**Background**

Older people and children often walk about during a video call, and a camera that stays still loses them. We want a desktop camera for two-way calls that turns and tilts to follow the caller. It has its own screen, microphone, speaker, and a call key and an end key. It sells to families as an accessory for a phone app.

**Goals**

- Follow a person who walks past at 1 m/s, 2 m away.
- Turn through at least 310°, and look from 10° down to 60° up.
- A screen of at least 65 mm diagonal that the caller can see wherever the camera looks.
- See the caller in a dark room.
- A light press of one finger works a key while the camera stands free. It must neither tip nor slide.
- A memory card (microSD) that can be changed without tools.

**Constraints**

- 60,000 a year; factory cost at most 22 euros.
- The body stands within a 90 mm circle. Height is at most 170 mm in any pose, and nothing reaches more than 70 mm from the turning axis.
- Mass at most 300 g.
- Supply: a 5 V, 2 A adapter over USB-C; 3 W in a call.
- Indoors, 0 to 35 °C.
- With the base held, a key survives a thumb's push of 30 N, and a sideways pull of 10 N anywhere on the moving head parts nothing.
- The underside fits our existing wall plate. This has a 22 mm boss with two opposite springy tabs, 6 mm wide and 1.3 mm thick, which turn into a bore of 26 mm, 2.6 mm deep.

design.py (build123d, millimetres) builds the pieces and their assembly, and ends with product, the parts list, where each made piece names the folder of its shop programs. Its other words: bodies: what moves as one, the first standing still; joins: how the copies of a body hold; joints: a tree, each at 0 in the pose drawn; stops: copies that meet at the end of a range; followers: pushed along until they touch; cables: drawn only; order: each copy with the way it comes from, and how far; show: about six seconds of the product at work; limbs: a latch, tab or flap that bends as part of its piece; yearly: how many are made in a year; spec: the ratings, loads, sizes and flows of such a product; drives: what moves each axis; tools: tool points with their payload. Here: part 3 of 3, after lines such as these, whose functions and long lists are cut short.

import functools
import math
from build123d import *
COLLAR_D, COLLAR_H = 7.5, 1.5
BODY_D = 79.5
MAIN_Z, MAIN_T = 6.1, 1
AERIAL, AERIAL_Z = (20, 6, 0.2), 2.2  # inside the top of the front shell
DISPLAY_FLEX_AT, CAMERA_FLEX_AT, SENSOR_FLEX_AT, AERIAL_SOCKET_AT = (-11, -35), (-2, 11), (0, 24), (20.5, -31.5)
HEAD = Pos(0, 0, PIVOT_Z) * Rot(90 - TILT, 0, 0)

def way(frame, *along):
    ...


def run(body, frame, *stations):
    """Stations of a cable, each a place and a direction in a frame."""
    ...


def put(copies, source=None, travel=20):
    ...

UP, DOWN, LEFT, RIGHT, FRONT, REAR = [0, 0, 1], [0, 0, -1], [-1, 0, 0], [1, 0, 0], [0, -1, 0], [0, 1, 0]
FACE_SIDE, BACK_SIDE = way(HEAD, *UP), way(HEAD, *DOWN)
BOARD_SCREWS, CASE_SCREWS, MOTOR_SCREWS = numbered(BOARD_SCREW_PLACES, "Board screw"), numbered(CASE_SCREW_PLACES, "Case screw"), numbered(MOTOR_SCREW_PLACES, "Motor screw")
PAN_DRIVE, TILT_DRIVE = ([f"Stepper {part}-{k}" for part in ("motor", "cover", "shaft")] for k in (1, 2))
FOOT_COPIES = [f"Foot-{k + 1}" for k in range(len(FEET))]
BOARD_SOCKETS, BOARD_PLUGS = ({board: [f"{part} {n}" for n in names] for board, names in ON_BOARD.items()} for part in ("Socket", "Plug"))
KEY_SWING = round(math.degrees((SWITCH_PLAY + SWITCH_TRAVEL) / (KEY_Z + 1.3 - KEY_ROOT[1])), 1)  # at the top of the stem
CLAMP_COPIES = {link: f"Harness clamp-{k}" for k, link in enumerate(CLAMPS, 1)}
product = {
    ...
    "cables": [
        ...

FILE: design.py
        # aerial's coaxial lead
        {"d": 0.8, "finish": "grey plastic", "through": run(
            "head", HEAD, ((9.5, 44.2, AERIAL_Z + AERIAL[1] / 2), (1, -0.3, 0)), ((19, 34, 4), (0, -1, 0)), ((18.6, 26, 4), FRONT), ((20.4, 18, 5), (0.2, -1, 0.1)), ((20.4, 0, 7.5), FRONT),
            ((20.5, -20, 4.4), FRONT), ((*AERIAL_SOCKET_AT, MAIN_Z - 1.5), FRONT))},
    ],
    "order": [
        {"group": "light board", "steps": [put("LED board-1"), put(BOARD_SOCKETS["LED board-1"], BACK_SIDE), put("Microphone-1", FACE_SIDE), put("Microphone boot-1", FACE_SIDE)]},
        {"group": "main board", "steps": [
            put("Main board-1"), put(["Processor-1", "Ground contact-1", "Card socket-1"], FACE_SIDE), put([*BOARD_SOCKETS["Main board-1"], "Service socket-1"], BACK_SIDE),
            put(["Reset switch-1", "Reset switch button-1"], BACK_SIDE), put("Thermal pad-1", FACE_SIDE)]},
        {"group": "camera", "steps": [
            put("Sensor board-1"), put(BOARD_SOCKETS["Sensor board-1"], BACK_SIDE), put("Lens holder-1", FACE_SIDE), put(BOARD_SCREWS["holder"], BACK_SIDE),
            put(["Lens-1", "Lens glass-1"], FACE_SIDE), put(BOARD_PLUGS["Sensor board-1"], BACK_SIDE)]},
        {"group": "display", "steps": [put(["Display-1", "Display glass-1"]), put("Display gasket-1", FACE_SIDE)]},
        # Every lead of the head is plugged and clamped in the open front shell, and the harness is laid in the half bore; the rear shell carries none.
        {"group": "head", "steps": [
            put("Front shell-1"), put("Lens bezel-1", FACE_SIDE), put("@display", BACK_SIDE, 30), put(["LED optic-1", "LED optic-2", "Light seal-1"], BACK_SIDE, 30),
            put("@light board", BACK_SIDE, 30), put(BOARD_SCREWS["led"], BACK_SIDE, 30), {"put": ["Aerial-1"], "path": [way(HEAD, 0, -2, 0), way(HEAD, 0, 0, -30)]},
            put("Bracket-1", BACK_SIDE, 30), put(CASE_SCREWS["bracket"], BACK_SIDE, 30),
            put("Heat spreader-1", BACK_SIDE, 30), {"put": ["@main board"], "path": [way(HEAD, 0, 2.1, 0), way(HEAD, 0, 0, -30)]}, put(BOARD_SCREWS["main"], BACK_SIDE, 30),
            {"put": TILT_DRIVE, "path": [way(HEAD, -COLLAR_H - 0.2, 0, 0), way(HEAD, 0, 0, -30)]}, put(MOTOR_SCREWS["tilt"], LEFT, 60),
            put(BOARD_PLUGS["Main board-1"] + BOARD_PLUGS["LED board-1"], BACK_SIDE, 30), put(CLAMP_COPIES["head"], BACK_SIDE), put(CASE_SCREWS["head clamp"], BACK_SIDE),
            put("@camera", BACK_SIDE, 40), put(BOARD_SCREWS["sensor"], BACK_SIDE), put("Rear shell-1", BACK_SIDE, 40), put(CASE_SCREWS["head"], BACK_SIDE, 40),
            put("Window tape-1", FACE_SIDE), put("Window-1", FACE_SIDE)]},
        # The harness's plug passes square on through the liner's keyed hole and the windows of floor and deck, and the bush slips over it by its slit.
        # While the socket is pressed on, the tip of a steel blade through the second vent from the top backs the tilt motor's can, and spares the bracket.
        # Clamped taut along the liner, it lies between the shell's ribs; the shell's arms spring about 1 mm each to pass it.
        # It lies close round the drum while the deck goes on, is fed back into the chamber up to a mark, and is clamped.
        {"group": "yoke", "steps": [
            put("Liner-1"), put("@head", UP, 100), put("Pivot bush-1", LEFT), put("Shaft socket-1", RIGHT), put(CLAMP_COPIES["yoke"], DOWN), put(CASE_SCREWS["yoke clamp"], DOWN),
            put("Yoke shell-1", DOWN, 110), put("Yoke floor-1", DOWN), put(CASE_SCREWS["floor"], DOWN), put("Thrust ring-1", DOWN), put("Deck-1", DOWN),
            put("Retainer-1", DOWN), put(CASE_SCREWS["retainer"], DOWN), put(CLAMP_COPIES["base"], DOWN), put(CASE_SCREWS["base clamp"], DOWN),
            put(PAN_DRIVE, DOWN), put(MOTOR_SCREWS["pan"], DOWN, 30)]},
        {"group": "key board", "steps": [
            put("Key board-1"), put(["Key switch-1", "Key switch button-1"], FRONT), put(["Key switch-2", "Key switch button-2"], FRONT), put(BOARD_SOCKETS["Key board-1"], REAR)]},
        {"group": "inlet", "steps": [put("Inlet board-1"), put("Supply socket-1", UP)]},
        {"group": "speaker", "steps": [put(["Speaker-1", "Speaker cone-1"]), put("Speaker seal-1", REAR)]},
        put("Base cup-1"), {"put": ["Key pair-1"], "path": [[0, 6, 0], [0, 0, 40]]}, put(CASE_SCREWS["keys"], UP, 40), put("@key board", UP, 40),
        {"put": ["@inlet"], "path": [[0, -0.95, 0], [0, 0, 40]]}, put(CASE_SCREWS["inlet"], UP, 40), put("@speaker", UP, 40),
        # The cup is finished and its own two leads are plugged; the yoke then lies beside it while harness and pan lead are plugged last.
        {"put": BOARD_PLUGS["Key board-1"][2:], "path": [[0, 8, 0], [0, 0, 40]]}, {"put": BOARD_PLUGS["Key board-1"][:2], "path": [[0, 8, 0], [0, 0, 40]]},
        put("@yoke", UP, 50), put(CASE_SCREWS["cup"], DOWN, 40), put(FOOT_COPIES, DOWN),
    ],
    "show": [
        {"move": {"call key": KEY_SWING}, "seconds": 0.2}, {"move": {"call key": 0}, "seconds": 0.2}, {"light": True, "seconds": 0.3},
        {"move": {"pan": 50, "tilt": 30}, "seconds": 1.3}, {"move": {"pan": -50, "tilt": -20}, "seconds": 2.6}, {"move": {"pan": 0, "tilt": 0}, "seconds": 1.3},
    ],
    "spec": {"size": [BODY_D, BODY_D, 152], "grams": 260, "volts": 5, "watts": 3},
}
